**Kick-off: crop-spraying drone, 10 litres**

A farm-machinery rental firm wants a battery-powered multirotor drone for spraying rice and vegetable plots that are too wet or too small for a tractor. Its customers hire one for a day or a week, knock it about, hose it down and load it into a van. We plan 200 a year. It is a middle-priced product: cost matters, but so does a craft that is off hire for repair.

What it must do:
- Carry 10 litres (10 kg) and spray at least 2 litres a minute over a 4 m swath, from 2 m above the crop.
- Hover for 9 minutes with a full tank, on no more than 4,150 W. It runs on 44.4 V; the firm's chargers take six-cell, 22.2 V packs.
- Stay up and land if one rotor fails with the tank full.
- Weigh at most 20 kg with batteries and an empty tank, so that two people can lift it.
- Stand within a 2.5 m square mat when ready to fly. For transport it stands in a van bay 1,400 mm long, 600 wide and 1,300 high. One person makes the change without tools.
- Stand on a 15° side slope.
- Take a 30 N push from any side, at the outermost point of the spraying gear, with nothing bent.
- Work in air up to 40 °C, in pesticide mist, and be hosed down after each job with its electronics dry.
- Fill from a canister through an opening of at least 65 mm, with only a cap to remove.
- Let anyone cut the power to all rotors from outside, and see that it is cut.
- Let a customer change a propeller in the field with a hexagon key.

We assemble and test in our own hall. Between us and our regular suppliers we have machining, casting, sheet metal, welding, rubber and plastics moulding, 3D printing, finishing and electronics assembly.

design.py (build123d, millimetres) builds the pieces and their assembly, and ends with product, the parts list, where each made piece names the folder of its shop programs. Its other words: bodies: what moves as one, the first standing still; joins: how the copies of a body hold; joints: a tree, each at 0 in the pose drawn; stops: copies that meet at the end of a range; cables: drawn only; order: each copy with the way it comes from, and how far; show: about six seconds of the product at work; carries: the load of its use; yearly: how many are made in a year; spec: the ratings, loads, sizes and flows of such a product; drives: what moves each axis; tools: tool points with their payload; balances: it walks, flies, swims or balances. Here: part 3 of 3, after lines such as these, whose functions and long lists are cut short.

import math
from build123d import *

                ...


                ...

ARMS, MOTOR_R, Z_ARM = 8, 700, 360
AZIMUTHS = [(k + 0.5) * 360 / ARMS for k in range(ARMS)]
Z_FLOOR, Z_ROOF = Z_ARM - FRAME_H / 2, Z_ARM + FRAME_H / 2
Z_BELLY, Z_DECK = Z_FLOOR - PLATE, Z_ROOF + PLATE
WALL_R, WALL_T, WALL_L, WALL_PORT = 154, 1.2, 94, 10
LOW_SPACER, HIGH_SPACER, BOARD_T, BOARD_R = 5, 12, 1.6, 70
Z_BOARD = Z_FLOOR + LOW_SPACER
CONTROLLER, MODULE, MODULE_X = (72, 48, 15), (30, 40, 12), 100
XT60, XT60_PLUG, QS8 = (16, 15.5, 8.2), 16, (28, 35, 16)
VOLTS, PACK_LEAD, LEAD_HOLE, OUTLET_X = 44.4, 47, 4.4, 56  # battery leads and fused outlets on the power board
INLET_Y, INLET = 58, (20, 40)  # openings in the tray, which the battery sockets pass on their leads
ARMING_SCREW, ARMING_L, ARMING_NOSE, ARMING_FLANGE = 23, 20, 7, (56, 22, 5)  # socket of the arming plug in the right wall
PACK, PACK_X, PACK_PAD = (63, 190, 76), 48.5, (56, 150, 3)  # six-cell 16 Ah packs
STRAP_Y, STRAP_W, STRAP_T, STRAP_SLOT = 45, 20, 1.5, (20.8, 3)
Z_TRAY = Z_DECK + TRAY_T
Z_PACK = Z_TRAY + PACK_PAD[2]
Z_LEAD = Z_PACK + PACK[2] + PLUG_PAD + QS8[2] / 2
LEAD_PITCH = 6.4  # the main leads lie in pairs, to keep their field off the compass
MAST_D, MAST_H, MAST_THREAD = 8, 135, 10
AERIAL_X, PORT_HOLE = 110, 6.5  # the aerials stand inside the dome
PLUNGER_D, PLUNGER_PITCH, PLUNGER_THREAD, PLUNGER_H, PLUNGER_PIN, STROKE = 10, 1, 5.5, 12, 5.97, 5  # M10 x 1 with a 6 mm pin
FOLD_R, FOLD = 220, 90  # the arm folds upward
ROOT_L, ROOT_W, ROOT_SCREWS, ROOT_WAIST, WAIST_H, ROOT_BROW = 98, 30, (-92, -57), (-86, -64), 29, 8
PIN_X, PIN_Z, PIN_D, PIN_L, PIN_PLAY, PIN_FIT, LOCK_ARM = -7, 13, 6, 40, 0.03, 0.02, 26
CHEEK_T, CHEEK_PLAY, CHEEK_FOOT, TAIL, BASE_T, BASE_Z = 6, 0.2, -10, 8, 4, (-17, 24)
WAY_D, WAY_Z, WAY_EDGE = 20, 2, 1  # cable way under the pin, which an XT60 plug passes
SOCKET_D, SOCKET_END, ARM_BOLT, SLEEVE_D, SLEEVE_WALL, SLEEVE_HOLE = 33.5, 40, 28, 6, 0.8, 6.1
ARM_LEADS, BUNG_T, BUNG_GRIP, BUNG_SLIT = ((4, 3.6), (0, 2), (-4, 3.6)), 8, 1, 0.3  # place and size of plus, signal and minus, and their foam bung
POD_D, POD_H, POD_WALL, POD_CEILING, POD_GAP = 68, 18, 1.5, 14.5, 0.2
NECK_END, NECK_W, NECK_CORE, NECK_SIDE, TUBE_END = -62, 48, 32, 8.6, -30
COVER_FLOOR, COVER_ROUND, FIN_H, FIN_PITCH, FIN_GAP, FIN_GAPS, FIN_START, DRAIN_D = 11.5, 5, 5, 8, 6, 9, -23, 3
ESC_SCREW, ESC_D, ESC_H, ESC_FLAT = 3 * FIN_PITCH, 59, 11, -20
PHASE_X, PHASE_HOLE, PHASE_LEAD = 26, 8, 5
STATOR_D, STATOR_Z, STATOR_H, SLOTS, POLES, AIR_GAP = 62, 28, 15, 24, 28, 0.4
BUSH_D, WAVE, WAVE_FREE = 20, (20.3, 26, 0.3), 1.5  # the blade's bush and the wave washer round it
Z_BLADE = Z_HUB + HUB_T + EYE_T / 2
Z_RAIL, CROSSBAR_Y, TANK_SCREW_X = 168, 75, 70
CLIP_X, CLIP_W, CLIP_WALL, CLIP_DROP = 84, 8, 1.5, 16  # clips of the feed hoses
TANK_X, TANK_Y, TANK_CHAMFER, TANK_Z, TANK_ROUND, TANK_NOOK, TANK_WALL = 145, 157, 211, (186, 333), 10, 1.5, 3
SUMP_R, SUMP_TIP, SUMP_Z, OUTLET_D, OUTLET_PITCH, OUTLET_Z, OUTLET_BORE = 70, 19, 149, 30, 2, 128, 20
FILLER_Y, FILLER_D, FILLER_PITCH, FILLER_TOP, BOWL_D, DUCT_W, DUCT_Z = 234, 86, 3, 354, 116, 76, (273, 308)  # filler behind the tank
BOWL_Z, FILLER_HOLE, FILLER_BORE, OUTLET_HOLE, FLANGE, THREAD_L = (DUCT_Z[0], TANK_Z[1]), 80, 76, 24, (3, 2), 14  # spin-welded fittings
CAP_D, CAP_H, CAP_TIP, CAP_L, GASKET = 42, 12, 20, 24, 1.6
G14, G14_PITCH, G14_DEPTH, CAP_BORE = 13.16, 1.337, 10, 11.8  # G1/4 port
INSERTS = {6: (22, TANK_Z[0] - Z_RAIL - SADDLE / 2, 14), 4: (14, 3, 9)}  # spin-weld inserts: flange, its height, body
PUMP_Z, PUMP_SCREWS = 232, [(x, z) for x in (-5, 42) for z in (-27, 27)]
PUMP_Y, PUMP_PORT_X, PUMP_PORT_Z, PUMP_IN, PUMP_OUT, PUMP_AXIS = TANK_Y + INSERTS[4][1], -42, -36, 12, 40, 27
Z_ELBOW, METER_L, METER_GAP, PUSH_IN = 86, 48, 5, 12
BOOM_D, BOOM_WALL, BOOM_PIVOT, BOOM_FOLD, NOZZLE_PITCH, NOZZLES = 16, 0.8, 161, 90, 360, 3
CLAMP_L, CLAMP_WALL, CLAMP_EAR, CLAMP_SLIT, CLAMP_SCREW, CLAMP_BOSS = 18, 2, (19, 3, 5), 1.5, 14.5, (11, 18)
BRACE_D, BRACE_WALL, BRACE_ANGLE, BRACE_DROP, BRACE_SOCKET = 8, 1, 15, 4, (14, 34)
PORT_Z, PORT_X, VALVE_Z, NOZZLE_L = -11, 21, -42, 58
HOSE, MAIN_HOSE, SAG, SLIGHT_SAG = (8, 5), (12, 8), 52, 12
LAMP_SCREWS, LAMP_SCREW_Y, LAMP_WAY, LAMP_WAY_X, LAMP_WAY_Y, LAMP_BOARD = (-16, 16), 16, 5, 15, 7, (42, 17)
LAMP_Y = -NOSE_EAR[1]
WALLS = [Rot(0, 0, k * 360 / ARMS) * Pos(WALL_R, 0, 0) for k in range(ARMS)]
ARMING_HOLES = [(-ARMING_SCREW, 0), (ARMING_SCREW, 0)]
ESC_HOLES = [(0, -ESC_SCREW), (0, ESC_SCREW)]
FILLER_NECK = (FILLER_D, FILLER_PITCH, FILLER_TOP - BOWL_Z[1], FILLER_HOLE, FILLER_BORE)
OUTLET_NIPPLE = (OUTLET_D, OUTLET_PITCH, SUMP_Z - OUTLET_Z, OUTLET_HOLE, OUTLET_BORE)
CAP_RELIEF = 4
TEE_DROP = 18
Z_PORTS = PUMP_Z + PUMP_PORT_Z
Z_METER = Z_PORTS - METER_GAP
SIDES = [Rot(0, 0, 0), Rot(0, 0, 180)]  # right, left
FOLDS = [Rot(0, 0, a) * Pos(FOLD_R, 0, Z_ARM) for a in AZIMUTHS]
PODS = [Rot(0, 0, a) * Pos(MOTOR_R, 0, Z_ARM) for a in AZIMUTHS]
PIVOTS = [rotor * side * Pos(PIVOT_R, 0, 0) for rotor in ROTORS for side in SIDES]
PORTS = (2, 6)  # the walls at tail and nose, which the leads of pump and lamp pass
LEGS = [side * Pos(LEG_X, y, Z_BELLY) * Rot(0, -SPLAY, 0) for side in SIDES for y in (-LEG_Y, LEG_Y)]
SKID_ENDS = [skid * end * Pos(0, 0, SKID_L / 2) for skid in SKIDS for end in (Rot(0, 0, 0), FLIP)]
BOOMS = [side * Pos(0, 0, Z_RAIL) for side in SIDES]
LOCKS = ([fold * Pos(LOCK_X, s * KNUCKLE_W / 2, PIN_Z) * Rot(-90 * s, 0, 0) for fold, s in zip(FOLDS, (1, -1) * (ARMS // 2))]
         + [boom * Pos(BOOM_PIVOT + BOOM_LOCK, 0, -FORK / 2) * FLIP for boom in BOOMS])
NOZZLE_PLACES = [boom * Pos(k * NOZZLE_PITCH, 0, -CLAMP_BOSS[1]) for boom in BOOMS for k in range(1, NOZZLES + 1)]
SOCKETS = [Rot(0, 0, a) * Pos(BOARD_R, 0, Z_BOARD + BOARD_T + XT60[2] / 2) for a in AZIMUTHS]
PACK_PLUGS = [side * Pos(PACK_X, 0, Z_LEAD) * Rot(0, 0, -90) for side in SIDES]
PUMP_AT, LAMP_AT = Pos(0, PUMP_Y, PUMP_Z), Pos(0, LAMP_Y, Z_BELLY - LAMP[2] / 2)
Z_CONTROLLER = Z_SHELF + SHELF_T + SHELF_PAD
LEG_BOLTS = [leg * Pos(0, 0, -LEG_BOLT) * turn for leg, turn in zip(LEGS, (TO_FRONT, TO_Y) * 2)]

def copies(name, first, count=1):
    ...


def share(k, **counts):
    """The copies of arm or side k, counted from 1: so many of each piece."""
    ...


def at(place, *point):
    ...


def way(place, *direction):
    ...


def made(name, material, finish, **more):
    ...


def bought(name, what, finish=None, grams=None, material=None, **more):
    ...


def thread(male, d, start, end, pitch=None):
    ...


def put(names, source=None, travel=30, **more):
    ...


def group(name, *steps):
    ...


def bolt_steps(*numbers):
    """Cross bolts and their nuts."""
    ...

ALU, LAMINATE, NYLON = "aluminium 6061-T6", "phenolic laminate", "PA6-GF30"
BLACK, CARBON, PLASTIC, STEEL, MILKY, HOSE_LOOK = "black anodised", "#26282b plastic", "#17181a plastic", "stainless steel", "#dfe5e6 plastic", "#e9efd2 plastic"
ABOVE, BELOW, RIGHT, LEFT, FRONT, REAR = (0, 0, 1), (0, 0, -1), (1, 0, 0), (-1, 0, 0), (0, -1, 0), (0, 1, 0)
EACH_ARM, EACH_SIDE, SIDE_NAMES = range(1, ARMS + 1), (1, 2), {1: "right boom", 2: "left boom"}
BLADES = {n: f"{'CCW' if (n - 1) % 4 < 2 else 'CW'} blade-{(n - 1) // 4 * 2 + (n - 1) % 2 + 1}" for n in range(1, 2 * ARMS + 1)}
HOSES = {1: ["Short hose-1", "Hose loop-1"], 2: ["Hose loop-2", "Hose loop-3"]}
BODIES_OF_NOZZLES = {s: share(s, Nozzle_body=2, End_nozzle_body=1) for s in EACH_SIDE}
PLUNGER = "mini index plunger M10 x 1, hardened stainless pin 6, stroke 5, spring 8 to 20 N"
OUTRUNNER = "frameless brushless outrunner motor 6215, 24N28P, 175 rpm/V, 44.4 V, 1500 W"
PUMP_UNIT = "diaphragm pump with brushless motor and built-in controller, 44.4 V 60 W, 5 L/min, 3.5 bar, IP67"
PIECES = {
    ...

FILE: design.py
    **made("Tube tee", NYLON, PLASTIC), **made("Tank saddle", ALU, BLACK), **made("Skid pad", "rubber EPDM", "black rubber"),
    **made("Tank", "HDPE", MILKY),
    **{name: piece for fitting, (d, pitch, length, *_) in (("Filler neck", FILLER_NECK), ("Outlet nipple", OUTLET_NIPPLE))
       for name, piece in made(fitting, "HDPE", MILKY, threads=[thread(True, d, (0, 0, length), (0, 0, length - THREAD_L), pitch)]).items()},
    **made("Outlet cap", "acetal (POM)", "#3c4038 plastic", threads=[thread(False, OUTLET_D, (0, 0, CAP_H + GASKET), (0, 0, CAP_RELIEF), OUTLET_PITCH)]),
    **made("Boom bracket", ALU, BLACK), **made("Boom fork", ALU, BLACK), **made("Boom tube", ALU, BLACK), **made("Brace", ALU, BLACK), **made("Brace end", ALU, BLACK), **made("Boom clamp", "aluminium 6063-T6", BLACK),
    **bought("Stator", OUTRUNNER, "copper", 165), **bought("Magnet ring", OUTRUNNER, "blackened steel", 70),
    **bought("Bearing outer ring", "BEARING 698"), **bought("Bearing inner ring", "BEARING 698"), **bought("Shaft clip", "DIN6799 7"),
    **bought("Speed controller", "potted brushless speed controller with heat plate, 44.4 V 60 A, with leads and bullet plugs", "#20262e plastic", 60,
             threads=[thread(False, 3, (x, y, 0), (x, y, 6)) for x, y in ESC_HOLES]),
    **bought("Plunger body", PLUNGER, STEEL, 9, threads=[thread(True, PLUNGER_D, (0, 0, 0), (0, 0, -PLUNGER_THREAD), PLUNGER_PITCH)]), **bought("Plunger pin", PLUNGER, PLASTIC, 10),
    **bought("Battery", "lithium polymer battery 6S 22.2 V 16 Ah 20C, with protection board and thermistor", "#3d5f9a plastic", 1900),
    **bought("Strap", "hook-and-loop battery strap 20 x 400", "black fabric", 7.5, "fabric"),
    **bought("Battery socket", "QS8 in-line connector, 110 A, 300 A peak", PLASTIC, 20),
    **bought("Arming socket", "QS8 panel connector, 110 A, 300 A peak", PLASTIC, 24, threads=[thread(False, 3, (-ARMING_NOSE, y, 0), (-ARMING_NOSE - ARMING_FLANGE[2], y, 0)) for y, _ in ARMING_HOLES]),
    **bought("Arming plug", "QS8-S anti-spark loop plug with pull ring, 110 A, 300 A peak", PLASTIC, 26),
    **bought("Battery plug", "QS8-S anti-spark plug, 110 A, 300 A peak", PLASTIC, 20), **bought("Motor socket", "XT60PW board connector, 60 A", "#e0a817 plastic", 4), **bought("Motor plug", "XT60 plug, 60 A", "#e0a817 plastic", 4),
    **bought("Flight controller", "agricultural flight controller with gyros, accelerometers and barometer, 5 V 4 W", "#4b5563 plastic", 85),
    **bought("Damping pad", "double-sided foam mounting pad 72 x 48 x 2", "black foam", 2, "foam"), **bought("Plug pad", "double-sided foam mounting pad 35 x 28 x 3", "black foam", 1, "foam"),
    **bought("Power module", "power module, 44.4 V to 5 V 3 A and 12 V 1 A, with voltage sensing", PLASTIC, 30), **bought("Receiver", "2.4 GHz radio receiver with telemetry, 5 V 1 W", PLASTIC, 18),
    **bought("Aerial", "2.4 GHz stub antenna, bulkhead mount M6", PLASTIC, 7, threads=[thread(True, 6, (0, 0, 0), (0, 0, -8))]),
    **bought("Satellite antenna", "GNSS antenna with compass, 5 V 0.5 W, M4 stud", "white plastic", 22, threads=[thread(True, 4, (0, 0, 0), (0, 0, -7))]),
    **bought("Grommet", "rubber grommet for a 10 mm hole", "black rubber", 0.4, "rubber EPDM"),
    **bought("Phase grommet", "rubber grommet for an 8 mm hole", "black rubber", material="rubber EPDM"),
    **bought("Wall seal", "one-part polyurethane sealant", "black rubber", material="rubber"),
    **bought("Deck seal", "self-adhesive closed-cell EPDM foam strip 6 x 3", "black foam", material="foam"),
    **bought("Window seal", "self-adhesive closed-cell EPDM foam tape 6 x 1.5", "black foam", material="foam"),
    **bought("Low spacer", f"hexagon nylon spacer M3 x {LOW_SPACER}, tapped through", "white plastic", material="PA6", threads=[thread(False, 3, (0, 0, 0), (0, 0, LOW_SPACER))]),
    **bought("Hose clip", "hose clip for a 20 mm tube and an 8 mm hose", PLASTIC, material="PA6", flexible=True),
    **bought("High spacer", f"nylon spacer 3.2 x 6 x {HIGH_SPACER}", "white plastic", material="PA6"),
    **bought("Skid plug", "ribbed tube end plug 20", PLASTIC, material="LDPE", flexible=True), **bought("Boom plug", "ribbed tube end plug 16", PLASTIC, material="LDPE", flexible=True),
    **bought("Tank insert", "blind spin-weld tank insert with brass thread M6", "white plastic", 6, "HDPE", threads=[thread(False, 6, (0, 0, -INSERTS[6][1]), (0, 0, 6))]),
    **bought("Pump insert", "blind spin-weld tank insert with brass thread M4", "white plastic", 2, "HDPE", threads=[thread(False, 4, (0, 0, -INSERTS[4][1]), (0, 0, 6))]),
    **bought("Vent valve", "FKM umbrella valve 12, opens at 5 mbar", "black rubber", material="rubber FKM"),
    **bought("Filler cap", "tank cap 86 x 3 with a seat for a vent valve", PLASTIC, material="PP", threads=[thread(False, FILLER_D, (0, 0, -THREAD_L), (0, 0, 0), FILLER_PITCH)]),
    **bought("Filler gasket", "flat FKM gasket 74 x 85.6 x 2", "black rubber", material="rubber FKM"), **bought("Outlet gasket", "flat FKM gasket 23 x 30 x 2", "black rubber", material="rubber FKM"),
    **bought("Strainer", "flanged suction strainer 20, 50 mesh stainless gauze", "#3a6fc4 plastic", material="PP"),
    **bought("Tip screen", "nozzle tip strainer, 100 mesh stainless gauze", "#3f8f4a plastic", material="PP"),
    **bought("Outlet elbow", "swivel push-in elbow G1/4 with sealing ring, to 12 mm hose", PLASTIC, material="acetal (POM)", threads=[thread(True, G14, (0, 0, 0), (0, 0, 8), G14_PITCH)]),
    **bought("Pump", PUMP_UNIT, PLASTIC, 300), **bought("Pump rotor", PUMP_UNIT, STEEL, 90),
    **bought("Flow meter", "turbine flow meter 0.3 to 6 L/min, 5 V, 12 mm push-in", PLASTIC, 28, "acetal (POM)"), **bought("Hose tee", "push-in stem tee for 8 mm hose", PLASTIC, material="acetal (POM)"),
    **bought("Suction hose", "polyurethane hose 12 x 8", HOSE_LOOK, material="TPU", tube=MAIN_HOSE[0]), **bought("Inlet hose", "polyurethane hose 12 x 8", HOSE_LOOK, material="TPU", tube=MAIN_HOSE[0]),
    **bought("Hose loop", "polyurethane hose 8 x 5", HOSE_LOOK, material="TPU", tube=HOSE[0]), **bought("Short hose", "polyurethane hose 8 x 5", HOSE_LOOK, material="TPU", tube=HOSE[0]),
    **bought("Nozzle body", "tee nozzle body with diaphragm anti-drip valve, swivel stud M6, 8 mm push-in", PLASTIC, 22, "acetal (POM)", threads=[thread(True, 6, (0, 0, 0), (0, 0, 8))]),
    **bought("End nozzle body", "elbow nozzle body with diaphragm anti-drip valve, swivel stud M6, 8 mm push-in", PLASTIC, 20, "acetal (POM)", threads=[thread(True, 6, (0, 0, 0), (0, 0, 8))]),
    **bought("Spray tip", "bayonet cap with flat-fan tip 110-01, 0.4 L/min at 3 bar", "#23301f plastic", 5, "acetal (POM)"),
    **bought("Thumb screw", "knurled thumb screw DIN 464 M5x10 with locking patch", STEEL, material="stainless steel 304", threads=[thread(True, 5, (0, 0, 0), (0, 0, -10))]),
    **bought("Hub screw", "socket head screw ISO 4762 M4x20 with dry nylon locking patch", STEEL, material="stainless steel 304", threads=[thread(True, 4, (0, 0, 0), (0, 0, -20))]),
    **{name: {"bought": what, "finish": STEEL} for name, what in {
        "Root screw": "ISO7380 M5x10", "Stack screw": "ISO7380 M3x30", "Stack nut": "ISO10511 M3", "Aerial nut": "ISO4035 M6", "Tray screw": "ISO7380 M4x10", "Socket screw": "ISO7380 M3x6",
        "Mast screw": "ISO7380 M4x10", "Shell screw": "ISO7380 M3x8", "Lens screw": "ISO7380 M3x8", "Lamp screw": "ISO7380 M3x8", "Shell nut": "CLINCH M3", "Tray nut": "CLINCH M4", "Canopy nut": "CLINCH M5",
        "Hinge pin": f"ISO2338 {PIN_D}x{PIN_L}", "Arm bolt": "ISO7380 M4x40", "Arm nut": "ISO10511 M4", "Key screw": "ISO7380 M4x6", "Boom nut": "ISO7040 M6",
        "Leg bolt": "ISO7380 M4x35", "Leg nut": "ISO10511 M4", "Cross bolt": "ISO7380 M4x35", "Cross nut": "ISO10511 M4", "Pod screw": "ISO4762 M4x12", "Controller screw": "ISO7380 M3x6", "Motor screw": "ISO4762 M3x8",
        "Blade bolt": "ISO7380 M5x20", "Blade nut": "ISO7040 M5", "Yoke screw": "ISO7380 M4x10", "Tank screw": "ISO7380 M6x35",
        "Pump screw": "ISO7380 M4x10", "Boom bolt": "ISO4762 M6x30", "Clamp screw": "ISO7380 M4x10", "Brace bolt": "ISO7380 M6x20", "Brace nut": "ISO7040 M6",
        "Brace screw": "ISO7380 M6x12"}.items()},
    **bought("Brace washer", "NYLON M6"), **bought("Wave washer", "wave spring washer {} x {} x {}, {} high, 50 N/mm".format(*WAVE, WAVE_FREE), STEEL, material="stainless spring steel 301", flexible=True),
    **bought("Lamp bush", "rubber cable bush for a 5 mm hole", "black rubber", material="rubber EPDM"),
}

BODIES, JOINTS, STOPS, DRIVES = {"frame": ["Bottom plate-1"], "pump rotor": ["Pump rotor-1"]}, [], [], []
# Screws in tapped metal have medium threadlocker, except the hub screws and thumb screws, which have a locking patch. The glue is epoxy on tubes, retaining compound in the motors, and adhesive tape under pads, foam strips and modules.
JOINS = ([[nut_copy, "Top plate-1", "press"] for nut_copy in copies("Shell nut", 1, 6) + copies("Tray nut", 1, 4) + copies("Canopy nut", 1, 2)]
         + [["Damping pad-1", other, "glue"] for other in ("Controller plate-1", "Flight controller-1")]
         + [[unit, "Bottom plate-1", "glue"] for unit in ("Power module-1", "Receiver-1")]
         + [[insert, "Tank-1", "weld"] for insert in copies("Tank insert", 1, 4) + copies("Pump insert", 1, 4) + ["Filler neck-1", "Outlet nipple-1"]]
         + [["Deck seal-1", "Top plate-1", "glue"], ["Window seal-1", "Body shell-1", "glue"], ["Vent valve-1", "Filler cap-1", "press"], ["Arming plug-1", "Arming socket-1", "press"]]
         + [["Lamp board-1", "Lamp housing-1", "glue"], ["Lamp bush-1", "Lamp housing-1", "press"], ["Inlet hose-1", "Pump-1", "press"], ["Flow meter-1", "Inlet hose-1", "press"], ["Hose tee-1", "Pump-1", "press"],
            ["Suction hose-1", "Outlet elbow-1", "press"], ["Suction hose-1", "Flow meter-1", "press"]])
for n in range(1, 5):
    side = (n + 1) // 2
    JOINS += [[f"Tube tee-{n}", f"Side rail-{side}", "glue"], [f"Tube tee-{n + 4}", f"Crossbar-{(1, 2, 2, 1)[n - 1]}", "glue"], [f"Tube tee-{n + 8}", f"Leg-{n}", "glue"],
              [f"Tank saddle-{n}", f"Crossbar-{side}", "glue"],
              [f"Skid pad-{n}", f"Skid-{side}", "press"], [f"Skid plug-{n}", f"Skid-{side}", "press"], [f"Strap-{n}", f"Battery-{side}", "tie"]]


def lock(n, body):
    """Plunger n slides on a body, and its spring holds it in."""
    pair = [f"Plunger pin-{n}", f"Plunger body-{n}"]
    BODIES[f"plunger {n}"] = pair[:1]
    JOINTS.append({"name": f"lock {n}", "type": "slide", "on": body, "moves": f"plunger {n}", "at": at(LOCKS[n - 1], 0, 0, 0), "axis": way(LOCKS[n - 1], 0, 0, 1), "range": [0, STROKE], "holds_by": pair})
    STOPS.extend({"joint": f"lock {n}", "at": travel, "between": pair} for travel in (0, STROKE))

for k, fold, pod in zip(EACH_ARM, FOLDS, PODS):
    BODIES[f"arm {k}"] = share(k, Arm_knuckle=1, Plunger_body=1, Arm_tube=1, Bolt_sleeve=1, Arm_bolt=1, Arm_nut=1, Motor_mount=1, Key_screw=1, Phase_grommet=1, Pod_cover=1, Pod_screw=4,
                               Speed_controller=1, Controller_screw=2, Stator_carrier=1, Motor_screw=4, Stator=1, Bearing_outer_ring=2)
    BODIES[f"rotor {k}"] = share(k, Motor_shaft=1, Bearing_inner_ring=2, Bearing_spacer=1, Shaft_clip=1, Motor_bell=1, Magnet_ring=1, Prop_hub=1, Hub_plate=1, Hub_screw=2, Wave_washer=2, Blade_bush=2, Blade_bolt=2, Blade_nut=2)
    JOINTS += [{"name": f"fold {k}", "type": "hinge", "on": "frame", "moves": f"arm {k}", "at": at(fold, PIN_X, 0, PIN_Z), "axis": way(fold, 0, -1, 0), "range": [0, FOLD],
                "after": {f"lock {k}": STROKE}, "holds_by": [f"Plunger pin-{k}", f"Arm root-{k}"]},
               {"name": f"rotor {k}", "type": "hinge", "on": f"arm {k}", "moves": f"rotor {k}", "at": at(pod, 0, 0, STATOR_Z), "axis": ABOVE}]
    STOPS += [{"joint": f"fold {k}", "at": angle, "between": [f"Arm knuckle-{k}", f"Arm root-{k}"]} for angle in (0, FOLD)]
    lock(k, f"arm {k}")
    DRIVES.append({"joint": f"rotor {k}", "by": [f"Stator-{k}", f"Magnet ring-{k}"], "rated": 1.2, "peak": 2.1, "speed": 6200 * 6})
    JOINS += [[f"Hinge pin-{k}", f"Arm root-{k}", "press"], [f"Arm knuckle-{k}", f"Arm tube-{k}", "glue"], [f"Stator-{k}", f"Stator carrier-{k}", "glue"],
              [f"Motor shaft-{k}", f"Motor bell-{k}", "press"], [f"Magnet ring-{k}", f"Motor bell-{k}", "glue"], [f"Motor socket-{k}", "Power board-1", "solder"], [f"Motor plug-{k}", f"Motor socket-{k}", "press"],
              [f"Lead bung-{k}", f"Arm root-{k}", "press"], [f"Wall seal-{k}", "Bottom plate-1", "glue"]]
    for n in (2 * k - 1, 2 * k):
        BODIES[f"blade {n}"] = [BLADES[n]]
        JOINTS.append({"name": f"blade {n}", "type": "hinge", "on": f"rotor {k}", "moves": f"blade {n}", "at": at(PIVOTS[n - 1], 0, 0, Z_BLADE), "axis": ABOVE, "range": [-90, 90],
                       "holds_by": [f"Wave washer-{n}", BLADES[n]]})
        JOINS += [[f"Bearing outer ring-{n}", f"Stator carrier-{k}", "glue"], [f"Bearing inner ring-{n}", f"Motor shaft-{k}", "press"]]
for s, boom in zip(EACH_SIDE, BOOMS):
    name = SIDE_NAMES[s]
    BODIES[name] = (share(s, Boom_fork=1, Boom_bolt=1, Boom_nut=1, Boom_tube=1, Boom_plug=1, Boom_clamp=4, Clamp_screw=4, Brace=1, Brace_screw=1, Tip_screen=3, Spray_tip=3)
                    + BODIES_OF_NOZZLES[s] + HOSES[s] + [f"Brace end-{s}", f"Brace end-{s + 2}", f"Plunger body-{ARMS + s}"])
    JOINTS.append({"name": name, "type": "hinge", "on": "frame", "moves": name, "at": at(boom, BOOM_PIVOT, 0, 0), "axis": ABOVE if s == 1 else BELOW, "range": [0, BOOM_FOLD],
                   "after": {f"lock {ARMS + s}": STROKE}, "holds_by": [f"Plunger pin-{ARMS + s}", f"Boom bracket-{s}"]})
    lock(ARMS + s, name)
    STOPS += [{"joint": name, "at": angle, "between": [f"Boom fork-{s}", f"Boom bracket-{s}"]} for angle in (0, BOOM_FOLD)]
    JOINS += ([[f"Boom tube-{s}", f"Boom fork-{s}", "glue"], [f"Boom plug-{s}", f"Boom tube-{s}", "press"], [f"Boom bracket-{s}", f"Side rail-{s}", "glue"],
               [f"Hose clip-{s}", "Crossbar-2", "clamp"], [f"Battery pad-{s}", "Battery tray-1", "glue"], [f"Plug pad-{s}", f"Battery-{s}", "glue"],
               [f"Battery plug-{s}", f"Plug pad-{s}", "glue"], [f"Battery socket-{s}", f"Battery plug-{s}", "press"]]
              + [[f"Brace-{s}", f"Brace end-{n}", "glue"] for n in (s, s + 2)] + [[c, f"Boom tube-{s}", "clamp"] for c in share(s, Boom_clamp=4)]
              + [[tip_copy, body, "press"] for tip_copy, body in zip(share(s, Spray_tip=3), BODIES_OF_NOZZLES[s])]
              + [[h, body, "press"] for n, h in enumerate(HOSES[s]) for body in BODIES_OF_NOZZLES[s][n:n + 2]])
JOINTS.append({"name": "pump", "type": "hinge", "on": "frame", "moves": "pump rotor", "at": at(PUMP_AT, 0, PUMP_AXIS, 0), "axis": RIGHT})
DRIVES.append({"joint": "pump", "by": ["Pump-1", "Pump rotor-1"], "rated": 0.15, "peak": 0.3, "speed": 3000 * 6})

# The battery leads are soldered to the power board and their three sockets on the bench; the tray goes on, and comes off, over the two in-line sockets.
ORDER = [put("Bottom plate-1"), put(copies("Stack screw", 1, 4), BELOW, 32), put(copies("Low spacer", 1, 4), ABOVE),
         group("power board", put("Power board-1"), put(copies("Motor socket", 1, ARMS), ABOVE)), put("@power board", ABOVE), put(copies("High spacer", 1, 4), ABOVE),
         put("Controller plate-1", ABOVE), put(copies("Stack nut", 1, 4), ABOVE), put("Damping pad-1", ABOVE), put("Flight controller-1", ABOVE), put(["Power module-1", "Receiver-1"], ABOVE),
         put(copies("Brace bolt", 1, 2), ABOVE), put(copies("Brace washer", 1, 2), BELOW),
         *[group(f"brace {s}", put(f"Brace-{s}"), *[put(f"Brace end-{n}", way(boom, e * cos(BRACE_ANGLE), 0, -e * sin(BRACE_ANGLE))) for n, e in ((s, -1), (s + 2, 1))]) for s, boom in zip(EACH_SIDE, BOOMS)],
         put(["@brace 1", "@brace 2"], BELOW), put(copies("Brace nut", 1, 2), BELOW),
         put(copies("Arm root", 1, ARMS), ABOVE), put(copies("Root screw", 1, 2 * ARMS), BELOW), put(copies("Leg yoke", 1, 2), BELOW), put(copies("Yoke screw", 1, 8), ABOVE),
         group("lamp", put("Lamp housing-1"), put("Lamp board-1", FRONT)), put("@lamp", BELOW), put(copies("Lamp screw", 1, 2) + ["Lamp bush-1"], ABOVE),
         put("Lamp gasket-1", FRONT), put("Lamp lens-1", FRONT), put(copies("Lens screw", 1, 2), FRONT),
         group("arming wall", put("Arming wall-1"), put("Arming socket-1", LEFT), put(copies("Socket screw", 1, 2), RIGHT)),
         put(copies("Side wall", 1, 5) + copies("Port wall", 1, 2) + ["@arming wall"], ABOVE, 45), *[put(f"Grommet-{n}", way(WALLS[k], -1, 0, 0), 8) for n, k in enumerate(PORTS, 1)],
         group("top plate", put("Top plate-1"), put(copies("Shell nut", 1, 6) + copies("Tray nut", 1, 4) + copies("Canopy nut", 1, 2), BELOW),
               put(copies("Aerial", 1, 2), ABOVE), put(copies("Aerial nut", 1, 2), BELOW)),
         put("@top plate", ABOVE), put(copies("Root screw", 2 * ARMS + 1, 2 * ARMS), ABOVE), put(copies("Wall seal", 1, ARMS), in_place="poured"),
         group("tank", put("Tank-1"), put(copies("Tank insert", 1, 4), BELOW), put(copies("Pump insert", 1, 4), REAR), put("Filler neck-1", ABOVE), put("Outlet nipple-1", BELOW),
               put("Strainer-1", BELOW, 40), put("Outlet gasket-1", BELOW), put("Outlet cap-1", BELOW),
               put("Outlet elbow-1", BELOW), put(["Pump-1", "Pump rotor-1"], REAR), put(copies("Pump screw", 1, 4), REAR)),
         group("front crossbar", put("Crossbar-1"), put("Tank saddle-1", LEFT, 60), put("Tank saddle-2", RIGHT, 60), put("Tube tee-5", RIGHT), put("Tube tee-8", LEFT)),
         group("rear crossbar", put("Crossbar-2"), put("Tank saddle-3", LEFT, 60), put("Tank saddle-4", RIGHT, 60), put("Hose clip-1", RIGHT, 40), put("Hose clip-2", LEFT, 40),
               put("Tube tee-6", RIGHT), put("Tube tee-7", LEFT)),
         group("cradle", put(copies("Side rail", 1, 2)), put(copies("Boom bracket", 1, 2), FRONT, 140), put("@front crossbar", FRONT, 75), put("@rear crossbar", REAR, 75),
               put(["Tube tee-1", "Tube tee-4"], FRONT), put(["Tube tee-2", "Tube tee-3"], REAR), *bolt_steps(5, 6, 7, 8, 13, 14), put("@tank", ABOVE, 130), put(copies("Tank screw", 1, 4), BELOW, 40)),
         put("Leg-1", way(LEGS[0], 0, 0, -1)), put("@cradle", way(LEGS[0], 0, 0, -1), 180), *[put(f"Leg-{n}", way(LEGS[n - 1], 0, 0, -1), 200) for n in (2, 3, 4)], *bolt_steps(1, 2, 3, 4),
         *[put(f"Leg bolt-{n}", way(place, 0, 0, 1), 37) for n, place in enumerate(LEG_BOLTS, 1)],
         *[put(f"Leg nut-{n}", path=[way(place, 0, 0, -10.5), way(LEGS[n - 1], 150, 0, -40)]) for n, place in enumerate(LEG_BOLTS, 1)],
         put(["Inlet hose-1", "Hose tee-1"], BELOW, 15), put("Flow meter-1", BELOW, 15), put("Suction hose-1", in_place="threaded")]
for s, boom in zip(EACH_SIDE, BOOMS):
    out, ends = way(boom, 1, 0, 0), [way(SKID_ENDS[2 * s - 2 + e], 0, 0, 1) for e in (0, 1)]
    clamps = share(s, Boom_clamp=4)
    ORDER += [group(f"skid {s}", put(f"Skid-{s}"), *[put(f"Tube tee-{2 * s + 8 - e}", ends[e], 130) for e in (0, 1)], *bolt_steps(2 * s + 7, 2 * s + 8),
                    *[put(f"{name}-{2 * s - 1 + e}", ends[e], 85) for name in ("Skid pad", "Skid plug") for e in (0, 1)]), put(f"@skid {s}", way(LEGS[2 * s - 1], 0, 0, -1)),
              group(SIDE_NAMES[s], put(f"Boom fork-{s}"), put(f"Boom tube-{s}", out), *[put(clamps[n], out, 760) for n in (0, 3, 1, 2)], put(f"Boom plug-{s}", out),
                    put(share(s, Clamp_screw=4)[:3], ABOVE), put(f"Clamp screw-{4 * s}", BELOW), put(BODIES_OF_NOZZLES[s], BELOW),
                    put(share(s, Tip_screen=3), BELOW), put(share(s, Spray_tip=3), BELOW), put(HOSES[s], in_place="threaded")),
              put(f"@{SIDE_NAMES[s]}", out, 40), put(f"Boom bolt-{s}", ABOVE, 35), put(f"Boom nut-{s}", path=[[0, 0, -15], way(boom, 90, -90, 0)]),
              put(share(ARMS + s, Plunger_body=1, Plunger_pin=1), path=[[0, 0, -15], way(boom, 90, -90, 0)]), put(f"Brace screw-{s}", ABOVE)]
for k, fold in zip(EACH_ARM, FOLDS):
    out, pair = way(fold, 1, 0, 0), (2 * k - 1, 2 * k)
    bearings = [share(n, Bearing_outer_ring=1, Bearing_inner_ring=1) for n in pair]
    ORDER += [put(f"Arm knuckle-{k}", out, 45), put(f"Hinge pin-{k}", way(fold, 0, 1, 0), 45), put(share(k, Plunger_body=1, Plunger_pin=1), way(LOCKS[k - 1], 0, 0, 1), 12),
              put(f"Arm tube-{k}", out, 45), put(f"Bolt sleeve-{k}", way(fold, 0, 1, 0), 36), put(f"Arm bolt-{k}", way(fold, 0, 1, 0), 42), put(f"Arm nut-{k}", way(fold, 0, -1, 0)),
              group(f"bell {k}", put(f"Motor bell-{k}"), put(f"Motor shaft-{k}", ABOVE, 50), put(f"Magnet ring-{k}", BELOW, 40)),
              group(f"motor {k}", put(f"Stator carrier-{k}"), put(bearings[0], BELOW), put(f"Bearing spacer-{k}", ABOVE), put(bearings[1], ABOVE),
                    put(f"Stator-{k}", ABOVE), put(f"@bell {k}", ABOVE, 40), put(f"Shaft clip-{k}", LEFT)),
              group(f"pod {k}", put(f"Motor mount-{k}"), put(f"Phase grommet-{k}", ABOVE), put(f"@motor {k}", ABOVE), put(share(k, Motor_screw=4), BELOW)),
              group(f"cover {k}", put(f"Pod cover-{k}"), put(f"Speed controller-{k}", ABOVE), put(share(k, Controller_screw=2), BELOW)),
              put(f"@pod {k}", ABOVE), put(f"Key screw-{k}", ABOVE), put(f"@cover {k}", BELOW), put(share(k, Pod_screw=4), BELOW),
              put(f"Lead bung-{k}", path=[way(fold, -10, 0, 0), [0, 0, 6], way(fold, -34, 0, 0), [0, 0, 50]]),
              put(f"Motor plug-{k}", path=[way(fold, 8, 0, 0), [0, 0, 12], way(fold, -8, 0, 0), [0, 0, 50]]),
              group(f"propeller {k}", put(f"Prop hub-{k}"), put(share(k, Blade_bolt=2), BELOW), put([BLADES[n] for n in pair], ABOVE), put(share(k, Blade_bush=2), ABOVE), put(share(k, Wave_washer=2), ABOVE),
                    put(f"Hub plate-{k}", ABOVE), put(share(k, Blade_nut=2), ABOVE))]
# The antenna is screwed tight on its mast first; the mast is then turned until the compass's arrow points at the nose, and held so while its screw is tightened.
ORDER += [group("mast", put("Antenna mast-1"), put("Satellite antenna-1", ABOVE)),
          group("tray", put("Battery tray-1"), put(copies("Battery pad", 1, 2), ABOVE), put("@mast", ABOVE), put("Mast screw-1", BELOW)),
          put("@tray", ABOVE), put(copies("Tray screw", 1, 4), ABOVE), put("Deck seal-1", ABOVE), put("Body shell-1", ABOVE, 150), put(copies("Shell screw", 1, 6), ABOVE, 10), put("Window seal-1", ABOVE, 70),
          *[group(f"pack {s}", put(f"Battery-{s}"), put(f"Plug pad-{s}", ABOVE), put(f"Battery plug-{s}", ABOVE)) for s in EACH_SIDE], put(["@pack 1", "@pack 2"], ABOVE, 150), put(copies("Strap", 1, 4), in_place="wound"),
          *[put(f"Battery socket-{s}", path=[way(place, -7.5, 0, 0), [0, 0, 70]]) for s, place in zip(EACH_SIDE, PACK_PLUGS)],
          put("Canopy-1", ABOVE, 170), put(copies("Thumb screw", 1, 2), ABOVE, 15),
          group("filler cap", put("Filler cap-1"), put("Vent valve-1", BELOW)), put("Filler gasket-1", ABOVE), put("@filler cap", ABOVE),
          put([f"@propeller {k}" for k in EACH_ARM], ABOVE), put(copies("Hub screw", 1, 2 * ARMS), ABOVE), put("Arming plug-1", RIGHT)]

# Supply rails
#   44.4 V, 93 A in hover with a full tank, 280 A for seconds: two 6S packs, through QS8 plugs and 10 mm2 silicone leads (200 C) to the power board
#      the arming plug in the right wall closes the link between the packs: until it is in, and as soon as it is pulled, the whole craft is dead
#      eight speed controllers, 11.5 A in hover and 35 A peak each: 60 A fuse that breaks 1500 A, XT60 socket, then a red and a black 4 mm2 core through each arm
#      each stator, 40 A peak: three phase wires in one sleeve, with bullet plugs, from its 60 A speed controller; sensorless, with no brake or encoder
#      pump, 1.4 A, behind a 5 A fuse; power module, 0.5 A, behind a 2 A fuse
#   12 V, 1 A from the power module: head lamp, 0.15 A
#   5 V, 3 A from the power module: flight controller, which feeds receiver, satellite antenna and flow meter
# The flight controller has a signal lead to each speed controller and to the pump. In flight the radio's disarm command is the stop.
# A braided sleeve covers the arm's leads at each fold, and holds the two leads of each battery socket and of the arming socket together.
# The sleeves aren't drawn, nor is the sealant round the leads in the grommets; a two-core lead is drawn as one cable
CABLES = []


def cable(d, finish, *points):
    """Points are (body, place, position, direction) in the place's axes."""
    CABLES.append({"d": d, "finish": finish, "through": [[body, at(place, *spot), way(place, *heading)] for body, place, spot, heading in points]})


def on_frame(d, finish, *points):
    cable(d, finish, *[("frame", Pos(0, 0, 0), spot, heading) for spot, heading in points])


RED, DARK, GREY = "red rubber", "black rubber", "grey rubber"
for k, fold, pod, plug_at, angle in zip(EACH_ARM, FOLDS, PODS, SOCKETS, AZIMUTHS):
    arm, hub_at = f"arm {k}", Rot(0, 0, angle) * Pos(0, 0, Z_ARM)

    def through_arm(y):
        """The leads lie in three waves in the tube, which the fold draws out."""
        waves = [(arm, fold, (SOCKET_END + 45 * n, y, -9 if n % 2 else 8), RIGHT) for n in range(1, 8)]
        return [("frame", fold, (-ROOT_L, y, WAY_Z), RIGHT), ("frame", fold, (PIN_X - 10, y, WAY_Z), RIGHT), (arm, fold, (BASE_T, y, WAY_Z), RIGHT), (arm, fold, (ARM_BOLT + 4, y, SLEEVE_D + 1), RIGHT),
                *waves, (arm, pod, (TUBE_END - 40, y, 0), RIGHT), (arm, pod, (ESC_FLAT, y, ESC_H / 2 - COVER_FLOOR), RIGHT)]
    for (y, d), finish in zip(ARM_LEADS[::2], (RED, DARK)):
        cable(d, finish, ("frame", plug_at, (XT60_PLUG, y, 0), RIGHT), *through_arm(y))
    start = (math.copysign(4 if abs(sin(angle)) > 0.5 else 28, cos(angle)), math.copysign(CONTROLLER[1] / 2 - 3, sin(angle)), Z_CONTROLLER + CONTROLLER[2] / 2)
    cable(ARM_LEADS[1][1], GREY, ("frame", Pos(0, 0, 0), start, (0, math.copysign(1, sin(angle)), 0)), ("frame", hub_at, (85, 0, 8), RIGHT), *through_arm(0))
    cable(PHASE_LEAD, DARK, (arm, pod, (-14, -18, 2.5), (1, -0.5, 0)), (arm, pod, (10, -23, 2.6), (1, 0.3, 0)), (arm, pod, (PHASE_X - 2, -10, 4.5), (0.45, 1, 0.4)),
          (arm, pod, (PHASE_X, 0, POD_CEILING + 1), ABOVE), (arm, pod, (PHASE_X, 0, STATOR_Z - 3), ABOVE))
Z_COPPER, Z_PORT, Z_MODULE = Z_BOARD + BOARD_T, Z_CONTROLLER + CONTROLLER[2] / 2, Z_FLOOR + MODULE[2] / 2
for s, side in zip((1, -1), SIDES):
    for e, finish in ((-1, RED), (1, DARK)):
        x, y = PACK_X + 8 * e, INLET_Y + e * LEAD_PITCH / 2
        cable(6, finish, ("frame", side, (x, 10 - PACK[1] / 2, Z_PACK + PACK[2]), (0, 1, 0.8)), ("frame", side, (x, -STRAP_Y - 12, Z_LEAD + 1), REAR), ("frame", side, (x, -QS8[0], Z_LEAD), REAR))
        down = [("frame", side, spot, heading) for spot, heading in (((x, QS8[0], Z_LEAD), REAR), ((20, y + 3, Z_LEAD + 2), LEFT), ((-2, y + 2, Z_LEAD - 22), BELOW), ((0, y, Z_TRAY), BELOW))]
        if e == -s:  # the first pack's plus and the second's minus go to the board, the other two to the arming socket
            cable(6, finish, *down, ("frame", side, (0, PACK_LEAD, Z_COPPER), BELOW))
        else:
            link = (((4, s * y, Z_TRAY), BELOW), ((26, s * y, Z_ARM), RIGHT), ((56, s * 30, Z_ARM + 12), (0.2, -s, 0.2)), ((84, s * LEAD_PITCH / 2, Z_ARM + 14), RIGHT),
                    ((WALL_R - WALL_T / 2 + ARMING_NOSE - ARMING_L, s * 8, Z_ARM), RIGHT))
            cable(6, finish, *down[:-1], *[("frame", Pos(0, 0, 0), spot, heading) for spot, heading in link])
    for y, finish in ((-10, RED), (-13, DARK), (-16, GREY)):  # 5 V, ground and signal
        cable(1.5, finish, ("frame", side, (CONTROLLER[0] / 2, y, Z_PORT), RIGHT), ("frame", side, (MODULE_X - 8, y, Z_FLOOR + MODULE[2]), BELOW))
on_frame(1.5, DARK, ((-AERIAL_X, 0, Z_DECK - 8), BELOW), ((-MODULE_X - 8, 0, Z_FLOOR + MODULE[2]), BELOW))
on_frame(1.5, DARK, ((AERIAL_X, 0, Z_DECK - 8), BELOW), ((AERIAL_X - 12, 8, Z_ARM + 6), (-1, 0.5, 0)), ((72, 18, Z_ROOF - 6), (-1, 0.4, 0.1)), ((0, 33, Z_ROOF - 4), LEFT), ((-70, 12, Z_ROOF - 8), (-1, -0.3, -0.3)),
         ((-MODULE_X, 4, Z_FLOOR + MODULE[2]), BELOW))
on_frame(3, RED, ((OUTLET_X, 0, Z_COPPER + 10), ABOVE), ((OUTLET_X + 12, 0, Z_COPPER + 20), RIGHT), ((MODULE_X - MODULE[0] / 2, 0, Z_MODULE), RIGHT))
on_frame(2.5, DARK, ((MODULE_X - 5, -MODULE[1] / 2 + 3, Z_MODULE), FRONT), ((MODULE_X - 12, -52, Z_FLOOR + 3), (-1, -1, 0)), ((30, -100, Z_FLOOR + 3), (-1, -0.6, 0)), ((0, -WALL_R + 12, Z_ARM), FRONT), ((0, -WALL_R - 6, Z_ARM), FRONT),
         ((LAMP_WAY_X, LAMP_Y + LAMP_WAY_Y, Z_FLOOR + 2), BELOW), ((LAMP_WAY_X, LAMP_Y + LAMP_WAY_Y, Z_BELLY - 2), BELOW), ((LAMP_WAY_X - 8, LAMP_Y + LAMP_WAY_Y + 1.5, Z_BELLY - 9), LEFT))
on_frame(2.5, DARK, ((0, -16, Z_TRAY + MAST_H + 3), FRONT), ((0, -24, Z_TRAY + MAST_H - 10), BELOW), ((0, -22, Z_TRAY + 10), BELOW), ((0, -22, Z_CONTROLLER + CONTROLLER[2]), BELOW))
for x, d, first, last in ((1.6, 3.5, ((-OUTLET_X, 0, Z_COPPER + 10), ABOVE), [((46, PUMP_Y + 25, DUCT_Z[0]), BELOW), ((46, PUMP_Y + PUMP_AXIS, PUMP_Z + 21), BELOW)]),
                          (-1.8, 2.5, ((-12, CONTROLLER[1] / 2 - 3, Z_PORT), REAR), [((-46, PUMP_Y + 14, DUCT_Z[0]), BELOW), ((-66, PUMP_Y + 12, PUMP_Z + 20), BELOW), ((-65, PUMP_Y + 12, Z_PORTS - 8), BELOW),
                                                                                  ((PUMP_PORT_X - 11, PUMP_Y + PUMP_IN, Z_METER - METER_L / 2), RIGHT)])):
    rise = [((-OUTLET_X, 16, Z_ARM + 12), REAR), ((-24, 84, Z_ARM + 13), (1, 1, 0))] if x > 0 else []
    on_frame(d, DARK, first, *rise, ((x, WALL_R - 15, Z_ARM), REAR), ((x, WALL_R + 5, Z_ARM), REAR), ((8 * x, WALL_R + 21, Z_FLOOR + 4), (x / 4, 0, -1)), ((20 * x, PUMP_Y + 14, DUCT_Z[1] + 9), (x, 0, -1)), *last)
on_frame(2, GREY, ((12, CONTROLLER[1] / 2 - 3, Z_PORT), REAR), ((0, WALL_R - 15, Z_ARM + 2.7), REAR), ((0, WALL_R + 5, Z_ARM + 2.7), REAR), ((18, WALL_R + 24, Z_FLOOR + 4), (0.4, 0, -1)),
         ((38, PUMP_Y + 12, DUCT_Z[1] + 9), (1.6, 0, -1)), ((52, PUMP_Y + 22, DUCT_Z[0]), BELOW), ((52, PUMP_Y + PUMP_AXIS, PUMP_Z + 21), BELOW))
for s, e in ((1, 1), (2, -1)):  # the 8 x 5 feed hoses bend with the folding booms, and are drawn as cables
    z = Z_RAIL - CLAMP_BOSS[1] + PORT_Z
    cable(HOSE[0], HOSE_LOOK, ("frame", PUMP_AT, (PUMP_PORT_X + e * PORT_X, PUMP_OUT, PUMP_PORT_Z - TEE_DROP), (e, 0, 0)), ("frame", Pos(0, 0, 0), (e * 94, PUMP_Y - 6, z + 14), (0, -1, -0.3)),
          ("frame", Pos(0, 0, 0), (e * CLIP_X, CROSSBAR_Y + 8, Z_RAIL - CLIP_DROP), FRONT), ("frame", Pos(0, 0, 0), (e * CLIP_X, CROSSBAR_Y - 8, Z_RAIL - CLIP_DROP), FRONT), ("frame", Pos(0, 0, 0), (e * 125, 20, z - 4), (e, 0, -0.5)),
          (SIDE_NAMES[s], Pos(0, 0, 0), (e * (BOOM_PIVOT + 90), -10, z - 16), (e, 0, 0.15)), (SIDE_NAMES[s], Pos(0, 0, 0), (e * (NOZZLE_PITCH - PORT_X), 0, z), (e, 0, 0)))


def locks(travel):
    return {f"lock {n}": travel for n in range(1, len(LOCKS) + 1)}


def folded(part):
    return {**{f"fold {k}": part * FOLD for k in EACH_ARM}, **{name: part * BOOM_FOLD for name in SIDE_NAMES.values()}}


def spin(turns):
    return {f"rotor {k}": 360 * turns * (1 if k % 2 else -1) for k in EACH_ARM}


product = {
    "name": "Crop-spraying octocopter, 10 litres",
    "yearly": 200,
    "pieces": PIECES,
    "bodies": BODIES,
    "joins": JOINS,
    "joints": JOINTS,
    "stops": STOPS,
    "drives": DRIVES,
    "tools": [{"on": "Tank-1", "at": [0, 0, sum(TANK_Z) / 2], "payload_kg": 10}],
    "balances": True,
    "cables": CABLES,
    "order": ORDER,
    "show": [{"light": True, "seconds": 0.2}, {"move": {**spin(6), "pump": 2160}, "seconds": 3, "steady": True},
             {"move": {**locks(STROKE), **{joint: value + AZIMUTHS[n] for n, (joint, value) in enumerate(spin(6).items())}}, "seconds": 0.6},
             {"move": folded(1), "seconds": 1.2}, {"move": locks(0), "seconds": 0.3}, {"move": locks(STROKE), "seconds": 0.3}, {"move": folded(0), "seconds": 1.2}, {"move": locks(0), "seconds": 0.3}],
    "carries": [{"on": ["Tank-1"], "newtons": 100}],
    "spec": {"grams": 14900,
             "size": [2200, None, 540], "volts": VOLTS, "watts": 4150, "run_hours": 0.15,
             "loads": [{"on": "Motor mount-1", "newtons": 67, "way": ABOVE, "at": at(PODS[0], 0, 0, POD_H)}],  # a rotor's full thrust
             "flows": [{"of": "water", "bar": 0, "in": [0, FILLER_Y, FILLER_TOP - 5], "out": [PUMP_PORT_X, PUMP_Y + PUMP_OUT, Z_PORTS - TEE_DROP], "bore": 4},
                       *[{"of": "water", "bar": 3, "in": at(NOZZLE_PLACES[k], 4 - PORT_X, 0, PORT_Z), "out": at(NOZZLE_PLACES[k + NOZZLES - 1], 0, 0, -NOZZLE_L - 8), "bore": 4} for k in (0, NOZZLES)]]},
}
